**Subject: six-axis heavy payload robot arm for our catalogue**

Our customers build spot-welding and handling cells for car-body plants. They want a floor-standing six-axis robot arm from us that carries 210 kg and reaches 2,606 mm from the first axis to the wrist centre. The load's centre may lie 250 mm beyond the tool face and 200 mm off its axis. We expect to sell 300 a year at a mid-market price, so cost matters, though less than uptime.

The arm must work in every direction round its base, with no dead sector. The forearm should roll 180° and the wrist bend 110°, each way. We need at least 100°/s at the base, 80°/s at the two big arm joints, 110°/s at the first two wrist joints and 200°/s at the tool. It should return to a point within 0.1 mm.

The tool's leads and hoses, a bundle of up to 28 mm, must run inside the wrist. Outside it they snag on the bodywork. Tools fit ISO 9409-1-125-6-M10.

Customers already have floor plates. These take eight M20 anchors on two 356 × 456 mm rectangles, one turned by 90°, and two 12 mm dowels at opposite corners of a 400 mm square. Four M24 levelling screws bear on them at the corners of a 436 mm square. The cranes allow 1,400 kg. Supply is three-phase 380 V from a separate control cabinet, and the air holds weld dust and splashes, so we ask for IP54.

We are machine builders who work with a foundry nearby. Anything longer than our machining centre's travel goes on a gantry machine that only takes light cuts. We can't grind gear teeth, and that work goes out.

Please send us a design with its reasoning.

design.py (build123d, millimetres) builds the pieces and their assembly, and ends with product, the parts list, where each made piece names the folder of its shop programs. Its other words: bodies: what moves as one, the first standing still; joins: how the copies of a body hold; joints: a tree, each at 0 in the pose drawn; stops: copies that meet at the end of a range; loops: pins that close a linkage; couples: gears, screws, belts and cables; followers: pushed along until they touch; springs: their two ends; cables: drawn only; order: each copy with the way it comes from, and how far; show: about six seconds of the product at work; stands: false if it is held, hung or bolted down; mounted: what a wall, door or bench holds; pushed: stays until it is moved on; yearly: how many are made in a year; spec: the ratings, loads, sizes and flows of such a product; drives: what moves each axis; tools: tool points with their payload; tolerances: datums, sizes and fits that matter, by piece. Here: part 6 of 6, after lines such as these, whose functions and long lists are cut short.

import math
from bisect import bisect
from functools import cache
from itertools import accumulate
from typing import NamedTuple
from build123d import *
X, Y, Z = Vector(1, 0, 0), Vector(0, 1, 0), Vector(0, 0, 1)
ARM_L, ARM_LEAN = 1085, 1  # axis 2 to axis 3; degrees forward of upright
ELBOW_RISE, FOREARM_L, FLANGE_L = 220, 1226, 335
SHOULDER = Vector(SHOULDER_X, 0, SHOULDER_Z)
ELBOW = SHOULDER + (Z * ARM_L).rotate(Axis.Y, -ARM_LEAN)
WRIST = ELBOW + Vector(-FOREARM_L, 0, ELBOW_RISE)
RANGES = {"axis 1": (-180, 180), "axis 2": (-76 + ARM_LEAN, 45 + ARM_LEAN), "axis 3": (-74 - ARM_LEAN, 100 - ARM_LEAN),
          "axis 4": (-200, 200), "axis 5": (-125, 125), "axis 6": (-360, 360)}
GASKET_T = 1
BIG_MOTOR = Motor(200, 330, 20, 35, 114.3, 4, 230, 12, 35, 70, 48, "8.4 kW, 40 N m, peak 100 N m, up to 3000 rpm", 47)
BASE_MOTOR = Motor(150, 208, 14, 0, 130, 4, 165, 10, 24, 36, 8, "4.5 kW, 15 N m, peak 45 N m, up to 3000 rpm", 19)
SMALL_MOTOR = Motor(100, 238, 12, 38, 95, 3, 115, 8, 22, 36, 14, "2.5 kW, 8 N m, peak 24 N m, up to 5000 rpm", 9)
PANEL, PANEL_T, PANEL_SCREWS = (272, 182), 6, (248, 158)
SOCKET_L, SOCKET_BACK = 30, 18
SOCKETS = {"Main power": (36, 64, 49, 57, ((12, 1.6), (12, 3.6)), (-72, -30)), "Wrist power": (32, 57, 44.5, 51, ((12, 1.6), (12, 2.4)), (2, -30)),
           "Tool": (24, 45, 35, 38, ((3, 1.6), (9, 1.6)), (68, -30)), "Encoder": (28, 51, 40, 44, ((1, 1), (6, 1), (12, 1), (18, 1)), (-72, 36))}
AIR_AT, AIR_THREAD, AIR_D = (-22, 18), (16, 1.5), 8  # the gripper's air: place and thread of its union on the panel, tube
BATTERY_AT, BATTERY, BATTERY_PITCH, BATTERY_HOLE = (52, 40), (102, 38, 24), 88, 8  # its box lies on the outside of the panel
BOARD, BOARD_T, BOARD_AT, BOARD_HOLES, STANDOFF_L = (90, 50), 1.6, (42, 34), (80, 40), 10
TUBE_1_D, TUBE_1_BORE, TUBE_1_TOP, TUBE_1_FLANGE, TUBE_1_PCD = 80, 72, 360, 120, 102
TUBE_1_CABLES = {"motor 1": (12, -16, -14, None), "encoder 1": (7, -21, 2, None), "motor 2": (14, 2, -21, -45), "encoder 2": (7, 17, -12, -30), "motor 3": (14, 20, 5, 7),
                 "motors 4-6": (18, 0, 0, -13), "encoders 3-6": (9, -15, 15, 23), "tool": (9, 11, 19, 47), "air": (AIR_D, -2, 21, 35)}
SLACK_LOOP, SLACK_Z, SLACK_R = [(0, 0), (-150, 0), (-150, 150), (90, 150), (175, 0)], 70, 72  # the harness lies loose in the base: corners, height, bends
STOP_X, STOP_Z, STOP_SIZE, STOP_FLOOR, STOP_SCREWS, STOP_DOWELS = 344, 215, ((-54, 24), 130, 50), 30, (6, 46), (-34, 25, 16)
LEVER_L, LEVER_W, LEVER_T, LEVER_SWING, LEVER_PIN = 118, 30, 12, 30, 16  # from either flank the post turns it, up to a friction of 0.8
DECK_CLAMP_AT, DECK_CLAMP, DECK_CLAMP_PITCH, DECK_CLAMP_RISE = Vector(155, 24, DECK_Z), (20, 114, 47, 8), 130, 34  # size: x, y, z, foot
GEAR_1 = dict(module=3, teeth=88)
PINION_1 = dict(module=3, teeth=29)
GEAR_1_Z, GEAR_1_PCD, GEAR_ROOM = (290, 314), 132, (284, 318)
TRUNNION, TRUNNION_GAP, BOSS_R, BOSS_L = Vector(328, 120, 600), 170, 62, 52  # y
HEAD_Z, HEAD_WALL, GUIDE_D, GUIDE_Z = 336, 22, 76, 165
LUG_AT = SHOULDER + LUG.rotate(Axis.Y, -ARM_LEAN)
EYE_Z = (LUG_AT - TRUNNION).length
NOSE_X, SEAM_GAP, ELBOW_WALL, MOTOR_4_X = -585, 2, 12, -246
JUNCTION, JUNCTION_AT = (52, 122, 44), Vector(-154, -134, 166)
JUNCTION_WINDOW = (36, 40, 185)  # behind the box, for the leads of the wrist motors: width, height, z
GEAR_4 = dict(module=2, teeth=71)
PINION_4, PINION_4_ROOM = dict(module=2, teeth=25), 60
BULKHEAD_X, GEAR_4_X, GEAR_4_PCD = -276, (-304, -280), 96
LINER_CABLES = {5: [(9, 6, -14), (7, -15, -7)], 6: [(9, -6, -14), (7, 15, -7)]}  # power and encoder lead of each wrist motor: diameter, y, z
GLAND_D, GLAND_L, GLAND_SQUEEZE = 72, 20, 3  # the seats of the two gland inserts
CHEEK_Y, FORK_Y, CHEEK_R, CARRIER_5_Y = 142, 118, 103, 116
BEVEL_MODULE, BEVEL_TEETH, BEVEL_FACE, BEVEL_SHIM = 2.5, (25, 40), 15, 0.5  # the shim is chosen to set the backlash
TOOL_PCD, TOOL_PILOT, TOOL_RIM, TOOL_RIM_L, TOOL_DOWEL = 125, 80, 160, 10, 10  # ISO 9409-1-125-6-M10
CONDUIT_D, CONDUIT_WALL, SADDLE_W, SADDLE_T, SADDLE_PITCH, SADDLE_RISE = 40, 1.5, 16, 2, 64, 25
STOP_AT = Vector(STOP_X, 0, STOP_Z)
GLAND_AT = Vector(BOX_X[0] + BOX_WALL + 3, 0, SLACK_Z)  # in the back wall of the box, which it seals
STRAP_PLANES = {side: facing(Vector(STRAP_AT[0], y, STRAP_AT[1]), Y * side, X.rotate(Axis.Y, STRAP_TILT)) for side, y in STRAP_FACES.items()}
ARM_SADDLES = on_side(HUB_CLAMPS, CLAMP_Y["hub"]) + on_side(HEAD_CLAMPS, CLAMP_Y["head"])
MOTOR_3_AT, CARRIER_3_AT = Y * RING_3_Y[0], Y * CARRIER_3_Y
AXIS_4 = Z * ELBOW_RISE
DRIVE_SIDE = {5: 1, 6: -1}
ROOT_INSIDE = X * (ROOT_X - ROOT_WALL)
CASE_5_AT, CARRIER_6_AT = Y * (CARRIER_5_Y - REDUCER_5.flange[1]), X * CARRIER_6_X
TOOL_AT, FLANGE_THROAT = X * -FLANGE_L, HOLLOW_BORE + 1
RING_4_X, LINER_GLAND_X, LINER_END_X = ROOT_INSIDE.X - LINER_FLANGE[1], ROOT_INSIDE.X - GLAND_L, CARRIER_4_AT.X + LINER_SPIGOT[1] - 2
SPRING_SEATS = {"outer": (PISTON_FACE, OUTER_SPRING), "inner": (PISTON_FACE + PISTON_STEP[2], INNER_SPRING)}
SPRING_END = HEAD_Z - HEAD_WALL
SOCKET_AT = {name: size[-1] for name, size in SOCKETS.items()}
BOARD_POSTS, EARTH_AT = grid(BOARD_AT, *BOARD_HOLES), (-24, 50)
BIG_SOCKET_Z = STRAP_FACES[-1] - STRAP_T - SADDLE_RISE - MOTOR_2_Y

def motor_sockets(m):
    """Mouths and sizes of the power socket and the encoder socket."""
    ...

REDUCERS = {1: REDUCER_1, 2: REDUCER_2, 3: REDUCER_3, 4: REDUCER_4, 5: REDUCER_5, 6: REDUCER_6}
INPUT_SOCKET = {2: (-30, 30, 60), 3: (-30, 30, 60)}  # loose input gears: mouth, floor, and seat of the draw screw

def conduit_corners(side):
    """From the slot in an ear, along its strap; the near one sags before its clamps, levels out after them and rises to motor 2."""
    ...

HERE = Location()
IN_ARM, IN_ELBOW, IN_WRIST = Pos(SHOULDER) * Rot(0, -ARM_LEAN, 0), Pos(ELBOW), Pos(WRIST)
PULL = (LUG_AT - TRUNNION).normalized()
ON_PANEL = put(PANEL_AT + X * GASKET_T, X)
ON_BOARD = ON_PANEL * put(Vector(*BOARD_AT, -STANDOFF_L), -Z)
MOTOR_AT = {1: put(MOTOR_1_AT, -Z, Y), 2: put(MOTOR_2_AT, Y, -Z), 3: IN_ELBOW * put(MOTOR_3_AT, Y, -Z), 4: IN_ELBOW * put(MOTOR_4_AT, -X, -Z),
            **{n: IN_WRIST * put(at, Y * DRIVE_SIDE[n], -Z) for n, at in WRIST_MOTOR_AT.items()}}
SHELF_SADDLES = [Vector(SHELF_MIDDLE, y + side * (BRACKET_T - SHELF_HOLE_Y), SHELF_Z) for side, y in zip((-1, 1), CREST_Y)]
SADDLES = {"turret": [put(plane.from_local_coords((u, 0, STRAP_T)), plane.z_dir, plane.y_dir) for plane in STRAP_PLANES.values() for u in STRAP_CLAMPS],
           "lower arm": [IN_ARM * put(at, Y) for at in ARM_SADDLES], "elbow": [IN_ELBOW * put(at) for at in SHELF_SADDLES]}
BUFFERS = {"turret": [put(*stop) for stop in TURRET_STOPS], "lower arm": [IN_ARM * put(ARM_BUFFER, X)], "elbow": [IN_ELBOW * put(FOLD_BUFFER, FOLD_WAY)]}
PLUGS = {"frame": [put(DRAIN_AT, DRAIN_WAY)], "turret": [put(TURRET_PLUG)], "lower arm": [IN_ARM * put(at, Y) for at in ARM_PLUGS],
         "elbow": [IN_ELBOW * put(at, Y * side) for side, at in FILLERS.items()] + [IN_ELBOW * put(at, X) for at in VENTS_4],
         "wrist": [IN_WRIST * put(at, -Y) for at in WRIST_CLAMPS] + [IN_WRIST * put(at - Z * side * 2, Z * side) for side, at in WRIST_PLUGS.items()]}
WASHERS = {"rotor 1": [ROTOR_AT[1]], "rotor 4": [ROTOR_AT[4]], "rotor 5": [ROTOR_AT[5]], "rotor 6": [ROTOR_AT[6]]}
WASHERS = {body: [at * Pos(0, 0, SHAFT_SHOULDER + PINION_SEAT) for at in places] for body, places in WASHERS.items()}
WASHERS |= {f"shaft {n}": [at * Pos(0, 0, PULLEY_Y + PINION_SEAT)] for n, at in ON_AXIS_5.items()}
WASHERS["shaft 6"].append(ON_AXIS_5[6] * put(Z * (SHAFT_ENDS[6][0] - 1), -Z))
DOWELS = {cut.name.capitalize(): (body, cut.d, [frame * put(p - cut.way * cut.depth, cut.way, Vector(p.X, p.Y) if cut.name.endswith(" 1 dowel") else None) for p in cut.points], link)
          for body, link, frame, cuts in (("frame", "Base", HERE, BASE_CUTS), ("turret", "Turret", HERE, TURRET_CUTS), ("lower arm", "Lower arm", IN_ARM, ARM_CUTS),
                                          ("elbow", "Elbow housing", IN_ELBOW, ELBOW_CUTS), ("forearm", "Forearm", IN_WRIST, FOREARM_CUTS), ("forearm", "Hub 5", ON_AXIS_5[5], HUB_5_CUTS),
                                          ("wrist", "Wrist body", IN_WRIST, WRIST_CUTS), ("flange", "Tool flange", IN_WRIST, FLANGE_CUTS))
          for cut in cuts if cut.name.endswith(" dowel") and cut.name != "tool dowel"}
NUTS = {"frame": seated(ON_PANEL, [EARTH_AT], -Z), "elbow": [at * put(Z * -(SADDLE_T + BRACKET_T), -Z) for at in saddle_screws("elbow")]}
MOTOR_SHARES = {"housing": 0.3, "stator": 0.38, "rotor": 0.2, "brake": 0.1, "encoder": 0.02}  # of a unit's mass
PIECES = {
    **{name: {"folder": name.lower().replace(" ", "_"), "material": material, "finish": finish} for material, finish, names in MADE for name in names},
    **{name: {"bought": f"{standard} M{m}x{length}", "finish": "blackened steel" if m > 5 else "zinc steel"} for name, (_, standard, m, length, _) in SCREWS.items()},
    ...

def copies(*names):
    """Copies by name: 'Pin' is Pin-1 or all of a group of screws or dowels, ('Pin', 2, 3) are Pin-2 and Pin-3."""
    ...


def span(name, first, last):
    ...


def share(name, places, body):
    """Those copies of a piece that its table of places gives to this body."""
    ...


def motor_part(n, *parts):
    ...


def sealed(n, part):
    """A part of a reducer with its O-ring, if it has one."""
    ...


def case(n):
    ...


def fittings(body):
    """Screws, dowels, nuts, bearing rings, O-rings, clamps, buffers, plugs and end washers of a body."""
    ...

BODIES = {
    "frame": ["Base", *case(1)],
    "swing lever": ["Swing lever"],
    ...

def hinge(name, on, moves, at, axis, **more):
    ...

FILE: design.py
def rotor_hinge(n, on):
    return hinge(f"rotor {n}", on, f"rotor {n}", MOTOR_AT[n].position, MOTOR_AT[n].z_axis.direction)


def reduction(n, follower):
    output, sense = ("carrier", 1) if n in (1, 3, 4) else ("case", -1)
    return {"follows": follower, "drive": f"axis {n}", "ratio": sense * REDUCERS[n].ratio, "between": copies(f"Reducer {n} input", f"Reducer {n} {output}"), "unit": True}


PULLS = [SHOULDER + (LUG_AT - SHOULDER).rotate(Axis.Y, turn) - TRUNNION for turn in range(RANGES["axis 2"][0], RANGES["axis 2"][1] + 1)]
DRUM_SWING = [math.degrees(math.asin(pull.normalized().Z) - math.asin(PULL.Z)) for pull in PULLS]
ROD_STROKE = [pull.length - EYE_Z for pull in PULLS]
JOINTS = [
    hinge("axis 1", "frame", "turret", Vector(), Z),
    hinge("axis 2", "turret", "lower arm", SHOULDER, Y),
    hinge("axis 3", "lower arm", "elbow", ELBOW, Y),
    hinge("axis 4", "elbow", "forearm", ELBOW + AXIS_4 + X * NOSE_X, -X),
    hinge("axis 5", "forearm", "wrist", WRIST, Y),
    hinge("axis 6", "wrist", "flange", WRIST + CARRIER_6_AT, -X),
    hinge("swing stop", "frame", "swing lever", STOP_AT + Z * STOP_FLOOR, Z, range=(-LEVER_SWING, LEVER_SWING)),
    hinge("drum", "turret", "drum", TRUNNION, Y, range=(math.floor(min(DRUM_SWING)), math.ceil(max(DRUM_SWING)))),
    {"name": "rod", "type": "slide", "on": "drum", "moves": "rod", "at": TRUNNION + PULL * HEAD_Z, "axis": PULL, "range": (math.floor(min(ROD_STROKE)), math.ceil(max(ROD_STROKE)))},
    hinge("centre gear", "turret", "centre gear", Z * GEAR_1_Z[0], Z),
    hinge("shaft 4", "elbow", "shaft 4", ELBOW + AXIS_4 + X * GEAR_4_X[0], -X),
    hinge("shaft 5", "forearm", "shaft 5", WRIST + Y * CHEEK_Y, Y),
    hinge("bevel wheel", "wrist", "bevel wheel", WRIST + CARRIER_6_AT, -X),
    hinge("shaft 6", "wrist", "shaft 6", WRIST - Y * CHEEK_Y, -Y),
    *[rotor_hinge(n, on) for n, on in enumerate(("turret", "turret", "elbow", "elbow", "forearm", "forearm"), 1)],
]
COUPLES = [
    *[reduction(n, follower) for n, follower in enumerate(("centre gear", "rotor 2", "rotor 3", "shaft 4", "shaft 5", "bevel wheel"), 1)],
    {"follows": "rotor 1", "drive": "centre gear", "ratio": GEAR_1["teeth"] / PINION_1["teeth"], "between": copies("Pinion 1", "Centre gear")},
    {"follows": "rotor 4", "drive": "shaft 4", "ratio": -GEAR_4["teeth"] / PINION_4["teeth"], "between": copies("Pinion 4", "Wheel 4")},
    {"follows": "shaft 6", "drive": "bevel wheel", "ratio": -BEVEL_TEETH[1] / BEVEL_TEETH[0], "between": copies("Bevel pinion", "Bevel wheel")},
    *[{"follows": f"rotor {n}", "drive": f"shaft {n}", "between": copies(("Small pulley", n - 4), ("Large pulley", n - 4)), "belt": f"Belt {n}-1"} for n in (5, 6)],
]
# Rated and peak torque at the joint, and speed. No torque is above motor torque x ratio x 0.85, or above what the reducer is rated for.
DRIVES = {1: (1890, 5680, 120), 2: (6500, 16000, 90), 3: (5900, 14750, 100), 4: (1370, 3500, 140), 5: (1370, 3500, 130), 6: (613, 1550, 220)}
JOINS = [
    *[[*copies(*pair), "press"] for pair in (
        ("Cable seal", "Base"), ("Tube seal", "Turret"), ("Shaft seal", "Elbow housing"), ("Flange seal", "Tool flange"), ("Liner lip seal", "Hollow shaft"),
        (("Pulley seal", 1), "Hub 5"), (("Pulley seal", 2), "Bevel sleeve"), ("Liner seal", "Liner flange"), ("Guide conduit", "Liner seal"),
        ("Forearm liner", "Liner flange"), ("Wrist liner", "Liner hub"),
        ("Gear bearing inner ring", "Centre gear"), ("Shaft bearing inner ring", "Hollow shaft"), ("Wrist bearing inner ring", "Bevel sleeve"),
        (("Pulley bearing inner ring", 1), "Shaft 5"), (("Pulley bearing inner ring", 2), "Bevel shaft"), (("Pulley bearing inner ring", 3), "Bevel shaft"),
        ("Shaft bearing outer ring", "Elbow housing"), ("Eye bearing outer ring", "Rod eye"), ("Liner bearing", "Hollow shaft"), ("Liner bush", "Reducer 6 case"), ("Bevel wheel", "Reducer 6 input"),
        *[(("Liner edge guard", k), seat) for k, seat in enumerate(("Forearm liner", "Wrist liner", "Wrist liner"), 1)],
        *[((bush, k), seat) for bush, seat in (("Rod bush", "Balancer head"), ("Trunnion bush", "Balancer drum"), ("Tube edge guard", "Cable tube")) for k in (1, 2)])],
    *[[pin, *copies(link), "press"] for name, (*_, link) in DOWELS.items() for pin in copies(name)],
]


# ======================================================================== order of assembly
def fit_on(way, travel, *names, **more):
    return {"put": [name for item in names for name in ([item] if str(item).startswith("@") else copies(item))], "from": way, "travel": travel, **more}


def laid_in(*names):  # a conduit is threaded; a belt is laid over its pulleys, and the belt screw tensions it before the plate screws are tightened
    return {"put": copies(*names), "in_place": "threaded"}


def group(name, first, *steps):
    return {"group": name, "steps": [{"put": copies(*first)}, *steps]}


def whole_motor(n):
    return motor_part(n, *MOTOR_SHARES)


def whole_reducer(n):
    return [*case(n), *sealed(n, "carrier"), *sealed(n, "input") * (n not in INPUT_SOCKET)]


def bearing(name, k=1):
    return [(f"{name} {ring} ring", k) for ring in ("outer", "inner")]


def end_fixing(body, way, which=0):
    return [fit_on(way, 60, (name, share(name, WASHERS, body)[1 + which])) for name in ("End washer", "End screw")]


def geared_motor(n):
    way = MOTOR_AT[n].z_axis.direction
    return [group(f"motor {n}", whole_motor(n), fit_on(way, 70, f"Pinion {n}"), *end_fixing(f"rotor {n}", way)),
            fit_on(-way, 320 if n == 1 else 30, f"Motor {n} o-ring"), fit_on(-way, 320 if n == 1 else 90, f"@motor {n}"), fit_on(-way, 300, f"Motor {n} screw")]


def big_motor(n):
    return [fit_on(-Y, 260, f"Carrier {n} screw"), fit_on(-Y, 200, f"Motor {n} o-ring"),
            group(f"motor {n}", whole_motor(n), fit_on(Y, 70, f"Reducer {n} input"), fit_on(Y, 150, f"Input {n} screw")),
            fit_on(-Y, 380, f"@motor {n}"), fit_on(-Y, 340, f"Motor {n} screw")]


def belt_drive(n):
    k, out = n - 4, Y * DRIVE_SIDE[n]
    return [group(f"motor {n}", whole_motor(n), fit_on(out, 60, ("Motor plate", k)), fit_on(-out, 260, span("Wrist motor screw", 4 * k - 3, 4 * k)),
                  fit_on(out, 60, ("Small pulley", k)), *end_fixing(f"rotor {n}", out)),
            fit_on(out, 300, f"@motor {n}"), *[fit_on(out, 60, span(name, 4 * k - 3, 4 * k)) for name in ("Plate washer", "Plate screw")],
            group(f"tensioner {n}", [("Tensioner", k)], fit_on(-X, 30, ("Belt screw", k))), fit_on(out, 60, f"@tensioner {n}"), fit_on(out, 60, span("Tensioner screw", 2 * k - 1, 2 * k)),
            fit_on(-X, 10, ("Pulley key", k)), fit_on(out, 60, ("Large pulley", k)), *end_fixing(f"shaft {n}", out), laid_in(f"Belt {n}"),
            fit_on(out, 60, ("Cover gasket", k)), fit_on(out, 70, ("Side cover", k)), fit_on(out, 80, span("Cover screw", 12 * k - 11, 12 * k))]


def screwed_in(name, places, body, travel):
    return [fit_on(at.z_axis.direction, travel, (name, k)) for at, k in zip(places[body], share(name, places, body)[1:])]


def buffers(body):
    return screwed_in("Buffer", BUFFERS, body, 30)


def plugs(body):
    return screwed_in("Grease plug", PLUGS, body, 40)


def pinned(*names):
    return [fit_on(DOWELS[name][2][0].z_axis.direction, 120, name) for name in names]


SIDES = list(enumerate((-Y, Y), 1))  # near and far, for copies that come in that order
ORDER = [
    {"put": copies("Base")},
    fit_on(Z, 240, "Levelling screw"), *plugs("frame"), *pinned("Case 1 dowel"), fit_on(-X, 60, "Cable seal"),
    fit_on(Z, 60, "Stop block"), fit_on(Z, 80, "Stop screw"), *pinned("Stop dowel"), fit_on(Z, 40, "Swing lever"), fit_on(Z, 50, "Pivot screw"),
    fit_on(Z, 100, "Ring o-ring"), fit_on(Z, 120, *whole_reducer(1)), fit_on(Z, 110, "Ring screw"),
    fit_on(Z, 40, "Centre gear"), fit_on(Z, 70, "Centre gear screw"), fit_on(Z, 30, *bearing("Gear bearing")),
    group("turret", ["Turret"], fit_on(-Z, 100, "Tube seal"), fit_on(-Z, 30, "Carrier o-ring"), fit_on(-Z, 70, "Stop post"), fit_on(-Z, 130, "Post screw"),
          *plugs("turret"), *buffers("turret"), *pinned("Carrier 1 dowel", "Carrier 2 dowel")),
    fit_on(Z, 120, "@turret"), fit_on(-Z, 320, "Carrier 1 screw"),
    group("floor", ["Floor plate"], fit_on(Z, 20, "Floor gasket"), fit_on(Z, 30, "Cable tube"), fit_on(Z, 220, "Tube screw"), fit_on(-Z, 30, ("Tube edge guard", 1))),
    fit_on(-Z, 380, "@floor"), fit_on(-Z, 190, "Floor screw"), fit_on(Z, 30, ("Tube edge guard", 2)), fit_on(Z, 60, "Deck clamp"), fit_on(Z, 80, "Deck clamp screw"),
    fit_on(Z, 60, "Lead guard"), fit_on(Z, 80, "Guard screw"),
    *geared_motor(1),

    group("lower arm", ["Lower arm"], *[step for n in (2, 3) for step in (*pinned(f"Case {n} dowel"), fit_on(-Y, 120, *whole_reducer(n)), fit_on(-Y, 130, f"Case {n} screw"))],
          fit_on(Y, 170, share("Grease plug", PLUGS, "lower arm")), *buffers("lower arm")),
    fit_on(Y, 110, "Carrier 2 o-ring"), fit_on(Y, 130, "@lower arm"), *big_motor(2),

    group("shaft 4", ["Hollow shaft"], fit_on(X, 70, "Wheel 4"), fit_on(X, 80, "Wheel screw"), fit_on(Z, 20, "Shaft key"), fit_on(X, 50, "Liner bearing"), fit_on(X, 20, "Liner lip seal")),
    group("elbow", ["Elbow housing"], *pinned("Case 4 dowel", "Carrier 3 dowel"), fit_on(-X, 360, "@shaft 4"), fit_on(X, 60, *bearing("Shaft bearing")), fit_on(X, 40, "Shaft seal"),
          fit_on(-X, 180, *whole_reducer(4)), fit_on(-X, 80, "Case 4 screw"), *geared_motor(4), fit_on(Y, 100, "Carrier 3 o-ring"),
          *plugs("elbow"), *buffers("elbow")),
    fit_on(-Y, 140, "@elbow"), *big_motor(3),

    group("forearm", ["Forearm"], fit_on(X, 20, "Carrier 4 o-ring"), *pinned("Carrier 4 dowel", "Hub dowel")),
    group("liner", ["Liner flange"], fit_on(X, 40, "Forearm liner"), fit_on(X, 400, "Liner o-ring")),
    fit_on(-X, 30, "@forearm"), fit_on(-X, 1110, "@liner"), fit_on(-X, 780, "Carrier 4 screw"), fit_on(-X, 740, "Liner seal"), fit_on(X, 20, ("Liner edge guard", 1)),
    group("port lid", ["Port lid"], fit_on(-X, 20, "Grommet")), fit_on(-X, 340, "Port gasket"), fit_on(-X, 340, "@port lid"), fit_on(-X, 350, "Port screw"), laid_in("Guide conduit"),

    group("reducer 6", whole_reducer(6), fit_on(X, 40, "Bevel wheel"), fit_on(-X, 20, "Liner bush")),
    group("flange", ["Tool flange"], fit_on(X, 90, "Flange seal"), *pinned("Case 6 dowel")),
    group("wrist liner", ["Liner hub"], fit_on(-X, 40, "Wrist liner"), fit_on(-X, 340, "Hub o-ring")),
    group("wrist", ["Wrist body"], *pinned("Case 5 dowel", "Carrier 6 dowel"), fit_on(-X, 130, "@reducer 6"), fit_on(-X, 110, "Carrier 6 screw"),
          fit_on(X, 350, "@wrist liner"), fit_on(X, 30, "Liner hub screw"), fit_on(Y, 50, *whole_reducer(5)), fit_on(Y, 70, "Case 5 screw"), *plugs("wrist"),
          fit_on(-X, 100, "@flange"), fit_on(-X, 190, "Flange screw"), fit_on(-X, 140, ("Liner edge guard", 2)), fit_on(X, 30, ("Liner edge guard", 3))),
    fit_on(-X, 230, "@wrist"),
    group("shaft 5", ["Shaft 5"], fit_on(-X, 20, "Input key"), fit_on(Y, 70, *bearing("Pulley bearing"))),
    group("hub 5", ["Hub 5"], *pinned("Carrier 5 dowel")),
    fit_on(Y, 50, "@hub 5"), fit_on(Y, 70, "Carrier 5 screw", "Hub screw"), fit_on(Y, 110, "@shaft 5"), fit_on(Y, 60, ("Circlip", 1)), fit_on(Y, 50, ("Pulley seal", 1)),
    group("shaft 6", ["Bevel shaft"], fit_on(-Y, 130, *bearing("Pulley bearing", 2)), fit_on(-Y, 120, "Bearing spacer"), fit_on(-Y, 70, *bearing("Pulley bearing", 3))),
    group("bevel sleeve", ["Bevel sleeve"], fit_on(-Y, 120, "@shaft 6"), fit_on(-Y, 60, ("Circlip", 2)), fit_on(-Y, 50, ("Pulley seal", 2)), fit_on(Y, 80, "Sleeve o-ring"),
          fit_on(Y, 30, "Bevel shim"), fit_on(-X, 20, "Bevel key"), fit_on(Y, 40, "Bevel pinion"), *end_fixing("shaft 6", Y, 1)),
    fit_on(-Y, 130, "@bevel sleeve"), fit_on(-Y, 80, "Sleeve screw"), fit_on(-Y, 60, *bearing("Wrist bearing")), fit_on(-Y, 50, "Bearing retainer"), fit_on(-Y, 60, "Retainer screw"),
    *belt_drive(5), *belt_drive(6),
    fit_on(-Z, 30, "Hatch gasket"), fit_on(-Z, 30, "Hatch"), fit_on(-Z, 40, "Hatch screw"),

    group("piston", ["Balancer rod"], fit_on(-PULL, 30, "Piston"), fit_on(-PULL, 80, "Piston screw")),
    group("drum", ["Balancer drum"], fit_on(Y, 40, ("Trunnion bush", 1)), fit_on(-Y, 40, ("Trunnion bush", 2)), fit_on(-PULL, 30, "Jack screw")),
    group("eye", ["Rod eye"], fit_on(-Y, 50, *bearing("Eye bearing")), fit_on(-PULL, 40, "Eye stud"), fit_on(Y, 20, ("Eye spacer", 1)), fit_on(-Y, 20, ("Eye spacer", 2))),
    # The springs are drawn at their fitted length; a press holds them down until the head screws are in
    group("balancer", ["Balancer head"], fit_on(-PULL, 50, ("Rod bush", 1)), fit_on(PULL, 50, ("Rod bush", 2)), fit_on(-PULL, 170, "Inner spring"), fit_on(-PULL, 500, "Outer spring"),
          fit_on(-PULL, 540, "@piston"), fit_on(-PULL, 520, "@drum"), fit_on(PULL, 70, "Head screw"), fit_on(-PULL, 20, "Drum lid"), fit_on(-PULL, 30, "Lid screw"), fit_on(PULL, 60, "@eye")),
    fit_on(-PULL, 560, "@balancer"),
    *[step for k, way in enumerate((Y, -Y), 1) for step in (fit_on(way, 90, ("Trunnion pin", k)), fit_on(way, 40, span("Trunnion screw", 10 * k - 9, 10 * k), span("Blanking screw", 4 * k - 3, 4 * k)))],
    fit_on(Y, 220, "Eye pin"), fit_on(Y, 40, "Pin screw"),

    *[step for k, way in SIDES for step in (fit_on(way, 40, ("Conduit strap", k)), fit_on(way, 40, span("Strap screw", 2 * k - 1, 2 * k)), fit_on(way, 70, span("Conduit clamp", 2 * k - 1, 2 * k)),
                                            fit_on(way, 60, span("Turret clamp screw", 4 * k - 3, 4 * k)), laid_in(("Near conduit", "Far conduit")[k - 1]))],
    fit_on(Y, 170, share("Conduit clamp", SADDLES, "lower arm")), fit_on(Y, 170, "Arm clamp screw"),
    *[step for k, way in SIDES for step in (fit_on(way, 60, ("Near bracket", "Far bracket")[k - 1]), fit_on(way, 40, span("Bracket screw", 4 * k - 3, 4 * k)))],
    fit_on(Z, 30, share("Conduit clamp", SADDLES, "elbow")), fit_on(Z, 60, "Elbow clamp screw"), *screwed_in("Nut", NUTS, "elbow", 15),
    fit_on(-Y, 30, "Junction box"), fit_on(-Y, 70, "Junction screw"),
    group("panel", ["Connector panel"], fit_on(X, 20, *[f"{name} gasket" for name in SOCKETS]), fit_on(X, 40, *[f"{name} socket" for name in SOCKETS], "Air union", "Battery pack"),
          fit_on(X, 50, "Socket screw", "Earth screw", "Battery screw"), *screwed_in("Nut", NUTS, "frame", 20),
          fit_on(-X, 30, span("Standoff", 1, 4)), fit_on(-X, 30, "Battery board"), fit_on(-X, 30, "Board screw")),
    fit_on(X, 20, "Panel gasket"), fit_on(X, 40, "@panel"), fit_on(X, 60, "Panel screw"),
    fit_on(-Z, 20, "Sole gasket"), fit_on(-Z, 20, "Sole cover"), fit_on(-Z, 30, "Sole screw"),
]


# The controller stands in a cabinet of its own and reaches the arm at the four keyed sockets of the base. Its two-channel stop
# circuit opens the mains contactors of all six drives and takes the 24 V from the brakes, which then close.
# Rails: motors, 3 x 380 V from the cabinet's drives; brakes, 24 V 6 A; encoders, 5 V 1.2 A; encoder backup, 3.6 V 1 mA from the battery board.
#   motor 1, 11 A, peak 33 A: drive 1, main power socket, 4 x 2.5 mm2 with a pair each for its brake (0.9 A) and thermistor
#   motors 2 and 3, 21 A, peak 53 A: drives 2 and 3, main power socket, 4 x 4 mm2 with brake (1.3 A) and thermistor pairs: 24 contacts with motor 1
#   motors 4 to 6, 6 A, peak 18 A: drives 4 to 6, wrist power socket, 4 x 1.5 mm2 each with brake (0.6 A) and thermistor pairs: 24 contacts
#   encoders 1 to 6: the drives' serial inputs, encoder socket, three screened pairs each (5 V, data, backup): 36 contacts and the screen
#   gripper: 24 V 2 A and eight signals from the tool socket, and air from the union, to a plug and a coupling on the junction box
# From there the gripper's own leads and hoses, which are not part of the robot, run through the forearm liner, the guide conduit and the wrist liner: a bore of 31 at least.
# All cables are of a torsion grade, 360 degrees a metre. Between the cable seal and the deck clamp 1.07 m of them lie loose, and axis 1 twists that by 170 degrees a metre;
# axis 4 twists the 0.6 m between junction box and liner seal by 340 degrees a metre.
# The battery is changed from outside, with the cabinet on; with it off, the board's capacitor keeps the turn counts for a quarter of an hour.
# Each motor's green-yellow core earths its housing and the link that carries it; the earth screw bonds the panel and the base.
# Motors 5 and 6 are shut in, and give their heat to the aluminium forearm through their plates.
def lead(d, *corners, finish="black rubber"):
    """A cable through corners (body, point), each rounded to a little over three diameters, or to the radius that follows the point."""
    points = [corner[1] for corner in corners]
    ways = [(b - a).normalized() for a, b in zip(points, points[1:])]
    through = [[corners[0][0], points[0], ways[0]]]
    for (body, p, *radius), a, b in zip(corners[1:], ways, ways[1:]):
        t = (radius or [3.2 * d])[0] * math.tan(math.radians(a.get_angle(b)) / 2)
        through += [[body, p - a * t, a], [body, p + b * t, b]] if t > 1 else [[body, p, a]]
    return {"d": d, "finish": finish, "through": through + [[corners[-1][0], points[-1], ways[-1]]]}


def on(body, *points):
    frame = {"lower arm": IN_ARM, "elbow": IN_ELBOW, "forearm": IN_WRIST}.get(body, HERE)
    return [(body, (frame * Pos(Vector(p))).position) for p in points]


def socket_back(name, y=0, z=0):
    return (ON_PANEL * Pos(Vector(*SOCKET_AT[name]) + Vector(y, z, PANEL_T + GASKET_T - SOCKET_BACK))).position


def slack_loop(x, y):
    """The corners, from the gland to the foot of the tube, of the cable that rises at x, y: it keeps its place in the bundle."""
    plan = [Vector(p[0], p[1], SLACK_Z - x) for p in (tuple(GLAND_AT), *SLACK_LOOP[::-1])]
    ways = [(b - a).normalized() for a, b in zip(plan, plan[1:])]
    bends = [("frame", p + Z.cross(a + b) * y / (1 + a.dot(b)), SLACK_R - y * math.copysign(1, a.cross(b).Z)) for p, a, b in zip(plan[1:], ways, ways[1:])]
    return [*on("frame", plan[0] + Vector(32, -y, 0), plan[0] + Vector(-GLAND_L, -y, 0)), *bends, ("frame", Vector(x, y, SLACK_Z - x), SLACK_R + x)]


def up_axis_1(name, start, onward, top=None):
    """From a socket through the gland, round the loop in the base, up the cable tube and on."""
    d, x, y, _ = TUBE_1_CABLES[name]
    top = top or TUBE_1_TOP + 37 - 0.3 * x - 0.8 * y  # the farther a cable lies from the balancer, the higher it may rise
    return lead(d, *on("frame", start, start - X * 30), *slack_loop(x, y), *on("turret", (x, y, TUBE_1_TOP - 30), (x, y, top)), *onward(name, top))


def beside(corners, offset):
    """The corners, each with its radius, of a cable that keeps its place in a conduit which bends at these."""
    ways = [(b - a).normalized() for (a, _), (b, _) in zip(corners, corners[1:])]
    path = [(corners[0][0] + offset,)]
    for (p, r), a, b in zip(corners[1:], ways, ways[1:]):
        inward = (b - a * a.dot(b)).normalized()
        path.append((p + offset - a * offset.dot(a + b) / (1 + a.dot(b)), r - offset.dot(inward)))
        offset = offset.rotate(Axis((0, 0, 0), a.cross(b)), a.get_angle(b))
    return path + [(corners[-1][0] + offset,)]


def through_conduit(side):
    """Over the deck, through the clamp and along a conduit."""
    def onward(name, top):
        (_, _, y, across), (u, z) = TUBE_1_CABLES[name], CONDUIT_PLACES[name]
        (mouth,), *inside = beside(conduit_corners(side), Vector(u, 0, z))
        clamp = DECK_CLAMP_AT + Vector(0, across, DECK_CLAMP_RISE)
        turn = Vector(mouth.X, clamp.Y, clamp.Z if side > 0 else mouth.Z)
        return [*on("turret", (80, y, top), clamp - X * 26, turn, *[mouth - Y * 10] * (side > 0)), *[("turret", *corner) for corner in inside]]
    return onward


def to_motor_1(plug):
    return lambda name, top: on("turret", (plug.X, TUBE_1_CABLES[name][2], plug.Z), plug)


def junction(x, y, z):
    return JUNCTION_AT + Vector(x, -y, z)

def to_wrist_motor(n, which):
    """From the back of the junction box through the bore of axis 4, where it twists, to an angled plug under the motor."""
    (mouth, size), (d, y, z) = motor_sockets(SMALL_MOTOR)[which], LINER_CABLES[n][which]
    plug = (IN_WRIST.inverse() * MOTOR_AT[n] * Pos(mouth - X * 7)).position
    start = Vector(JUNCTION_AT.X + 0.8 * y, JUNCTION_AT.Y, JUNCTION_WINDOW[2] + 2 * z + 21)
    return lead(d, *on("elbow", start, start + Y * 34, (start.X, y, ELBOW_RISE + z), (MOTOR_4_X + 20, y, ELBOW_RISE + z)),
                *on("forearm", (ROOT_INSIDE.X, y, z), (LINER_GLAND_X - 25, y, z), (500, y, plug.Z), (plug.X, y, plug.Z), plug - Y * math.copysign(size / 2, plug.Y)))


def hose_point(body, point, way):
    return [*on(body, point)[0], Vector(way).normalized()]


CONDUIT_PLACES = {"motor 2": (-4, 4), "encoder 2": (8, 4), "motor 3": (-5, 7.5), "motors 4-6": (0, -9.2), "encoders 3-6": (12.5, 0), "tool": (-13.5, -2), "air": (7, 10.5)}  # out and up from the middle
AT_JUNCTION = {"motor 3": (33, 46), "motors 4-6": (12, 46), "encoders 3-6": (33, 28), "tool": (12, 28), "air": (22, 26)}
AIR_BACK = (ON_PANEL * Pos(*AIR_AT, -12)).position
MOTOR_1_PLUGS = [(MOTOR_AT[1] * Pos(mouth)).position for mouth, _ in motor_sockets(BASE_MOTOR)]
MOTOR_3_PLUG = Vector(-CONDUIT_D / 2 - 2, MOTOR_3_AT.Y + BIG_SOCKET_Z, 12 - BIG_MOTOR.side / 2 - BIG_MOTOR.socket_h)
MOTOR_4_PLUGS = [(IN_ELBOW.inverse() * MOTOR_AT[4] * Pos(mouth - X * 7)).position - Y * size / 2 for mouth, size in motor_sockets(SMALL_MOTOR)]
HOSE_END = SHELF_SADDLES[0] + Vector(0, -14, SADDLE_RISE)
BOARD_PLUGS = {"battery": (34, 0), "encoders": (-34, 0)}
AT_BOARD = {name: (ON_BOARD * Pos(*at, BOARD_T + 7)).position for name, at in BOARD_PLUGS.items()}
CABLES = [
    *[up_axis_1(name, start, to_motor_1(plug), plug.Z - 60)
      for name, start, plug in zip(("motor 1", "encoder 1"), (socket_back("Main power", 6, 12), socket_back("Encoder", -10)), MOTOR_1_PLUGS)],
    up_axis_1("motor 2", socket_back("Main power", 12, -6), through_conduit(-1)),
    up_axis_1("encoder 2", socket_back("Encoder", 0, -8), through_conduit(-1)),
    up_axis_1("motor 3", socket_back("Main power", -8, -10), through_conduit(1)),
    up_axis_1("motors 4-6", socket_back("Wrist power"), through_conduit(1)),
    up_axis_1("encoders 3-6", socket_back("Encoder", 10), through_conduit(1)),
    up_axis_1("tool", socket_back("Tool"), through_conduit(1)),
    up_axis_1("air", AIR_BACK, through_conduit(1)) | {"finish": "blue plastic"},
    # These five run on inside a flexible conduit: round the shoulder, up the lower arm and over the elbow.
    {"d": CONDUIT_D, "finish": "#2e2f30 plastic", "through": [
        hose_point("turret", conduit_corners(1)[-1][0], -STRAP_PLANES[1].x_dir), hose_point("turret", (-180, 385, 420), (-9, 0.5, 2.3)),
        hose_point("lower arm", (-15, 255, -140), (-1, -9, 5)), *[hose_point("lower arm", p + Y * SADDLE_RISE, Z) for p in ARM_SADDLES[:2]],
        hose_point("lower arm", (-55, 178, 250), (-2, 1, 12)), hose_point("lower arm", (-80, 205, 520), (0, 1, 9)), hose_point("lower arm", (-30, 235, 800), (2, 1, 12)),
        *[hose_point("lower arm", p + Y * SADDLE_RISE, Z) for p in ARM_SADDLES[2:]], hose_point("lower arm", (2, 315, ARM_L + 50), (1, 7, 7)),
        hose_point("elbow", (22, 372, 180), (1, 0, 9)), hose_point("elbow", (HOSE_END.X, 245, HOSE_END.Z), -Y),
        hose_point("elbow", SHELF_SADDLES[1] + Z * SADDLE_RISE, -Y), hose_point("elbow", HOSE_END, -Y)]},
    *[lead(TUBE_1_CABLES[name][0], *on("elbow", start, start - Y * 60, (start.X - 20, end.Y, end.Z), end)) for name, at in AT_JUNCTION.items()
      for start, end in [(HOSE_END + Vector(CONDUIT_PLACES[name][0], 0, CONDUIT_PLACES[name][1]), junction(JUNCTION[0] / 2, *at))]],
    *[lead(d, *on("elbow", start, start - Z * 40, (-108, plug.Y, plug.Z), plug))
      for d, start, plug in ((14, junction(8, 30, -JUNCTION[1] / 2), MOTOR_3_PLUG - Y * 5), (7, junction(8, 14, -JUNCTION[1] / 2), MOTOR_3_PLUG + Y * 7))],
    lead(9, *on("elbow", junction(-16, 22, JUNCTION[1] / 2), (JUNCTION_AT.X - 16, JUNCTION_AT.Y - 22, MOTOR_4_PLUGS[0].Z), MOTOR_4_PLUGS[0])),
    lead(7, *on("elbow", junction(16, 22, JUNCTION[1] / 2), (JUNCTION_AT.X + 16, JUNCTION_AT.Y - 22, MOTOR_4_PLUGS[1].Z), MOTOR_4_PLUGS[1] - Y * 40, MOTOR_4_PLUGS[1])),
    *[to_wrist_motor(n, which) for n in LINER_CABLES for which in (0, 1)],
    *[lead(2, *on("frame", *[(ON_PANEL * Pos(BATTERY_AT[0] + pole, *p)).position for p in ((BATTERY_AT[1], PANEL_T), (BATTERY_AT[1], -3), (BATTERY_AT[1] - 38, -3), (BATTERY_AT[1] - 38, -42))],
                  end - X * 23, end), finish=finish) for pole, finish in ((1.25, "red plastic"), (-1.25, "black plastic")) for end in [AT_BOARD["battery"] + Z * pole]],
    lead(5, *on("frame", AT_BOARD["encoders"], AT_BOARD["encoders"] - X * 30, socket_back("Encoder", 0, 10) - X * 35, socket_back("Encoder", 0, 10))),
    lead(5, *on("frame", socket_back("Wrist power", 0, 15), socket_back("Wrist power", 0, 15) - X * 22,
                (ON_PANEL * Pos(*EARTH_AT, -35)).position, (ON_PANEL * Pos(*EARTH_AT, -6)).position), finish="green plastic"),
]


product = {
    "name": "Six-axis heavy payload robot arm, 210 kg",
    "yearly": 300,
    "pieces": PIECES,
    "bodies": {body: copies(*parts, *fittings(body)) for body, parts in BODIES.items()},
    "joins": JOINS,
    "joints": JOINTS,
    "stops": [{"joint": "swing stop", "at": side * LEVER_SWING, "between": copies("Swing lever", "Stop block")} for side in (1, -1)],
    "followers": [{"joint": "swing stop", "between": copies("Swing lever", "Stop post"), "pushed": True}],
    "loops": [{"between": ["rod", "lower arm"], "at": LUG_AT, "axis": Y}],
    "couples": COUPLES,
    "springs": [{"copy": f"{which.capitalize()} spring-1", "from": ["rod", TRUNNION + PULL * seat], "to": ["drum", TRUNNION + PULL * SPRING_END]} for which, (seat, _) in SPRING_SEATS.items()],
    "drives": [{"joint": f"axis {n}", "by": copies(*motor_part(n, "stator", "rotor")), "rated": rated, "peak": peak, "speed": speed, "brake": True, **({"with": "axis 5"} if n == 6 else {})}
               for n, (rated, peak, speed) in DRIVES.items()],
    "tools": [{"on": "Tool flange-1", "at": WRIST + TOOL_AT, "payload_kg": 210}],
    "cables": CABLES,
    "order": ORDER,
    "show": [{"move": {f"axis {n}": turn for n, turn in enumerate(pose, 1)}, "seconds": seconds} for pose, seconds in (
        ((35, -40, -5, 0, -45, 0), 1.3), ((35, -10, 15, 0, -85, 60), 1.0), ((-70, 15, 10, 100, -60, 200), 1.6), ((-150, -35, 5, 0, -60, 90), 1.3), ((0, 0, 0, 0, 0, 0), 1.8))],
    "tolerances": {"together": [["Base", "Stop block"]]},  # once the block is screwed down, a reamer is run through both dowel holes, and the dowels are driven in
    "stands": False,
    "mounted": ["Base-1"],  # by eight M20 anchors and two dowels, which belong to the floor and are not drawn
    "spec": {"grams": 1270000, "ip": 54, "volts": 380, "mates": [["Tool flange-1", f"PCD {TOOL_PCD}"]]},
}
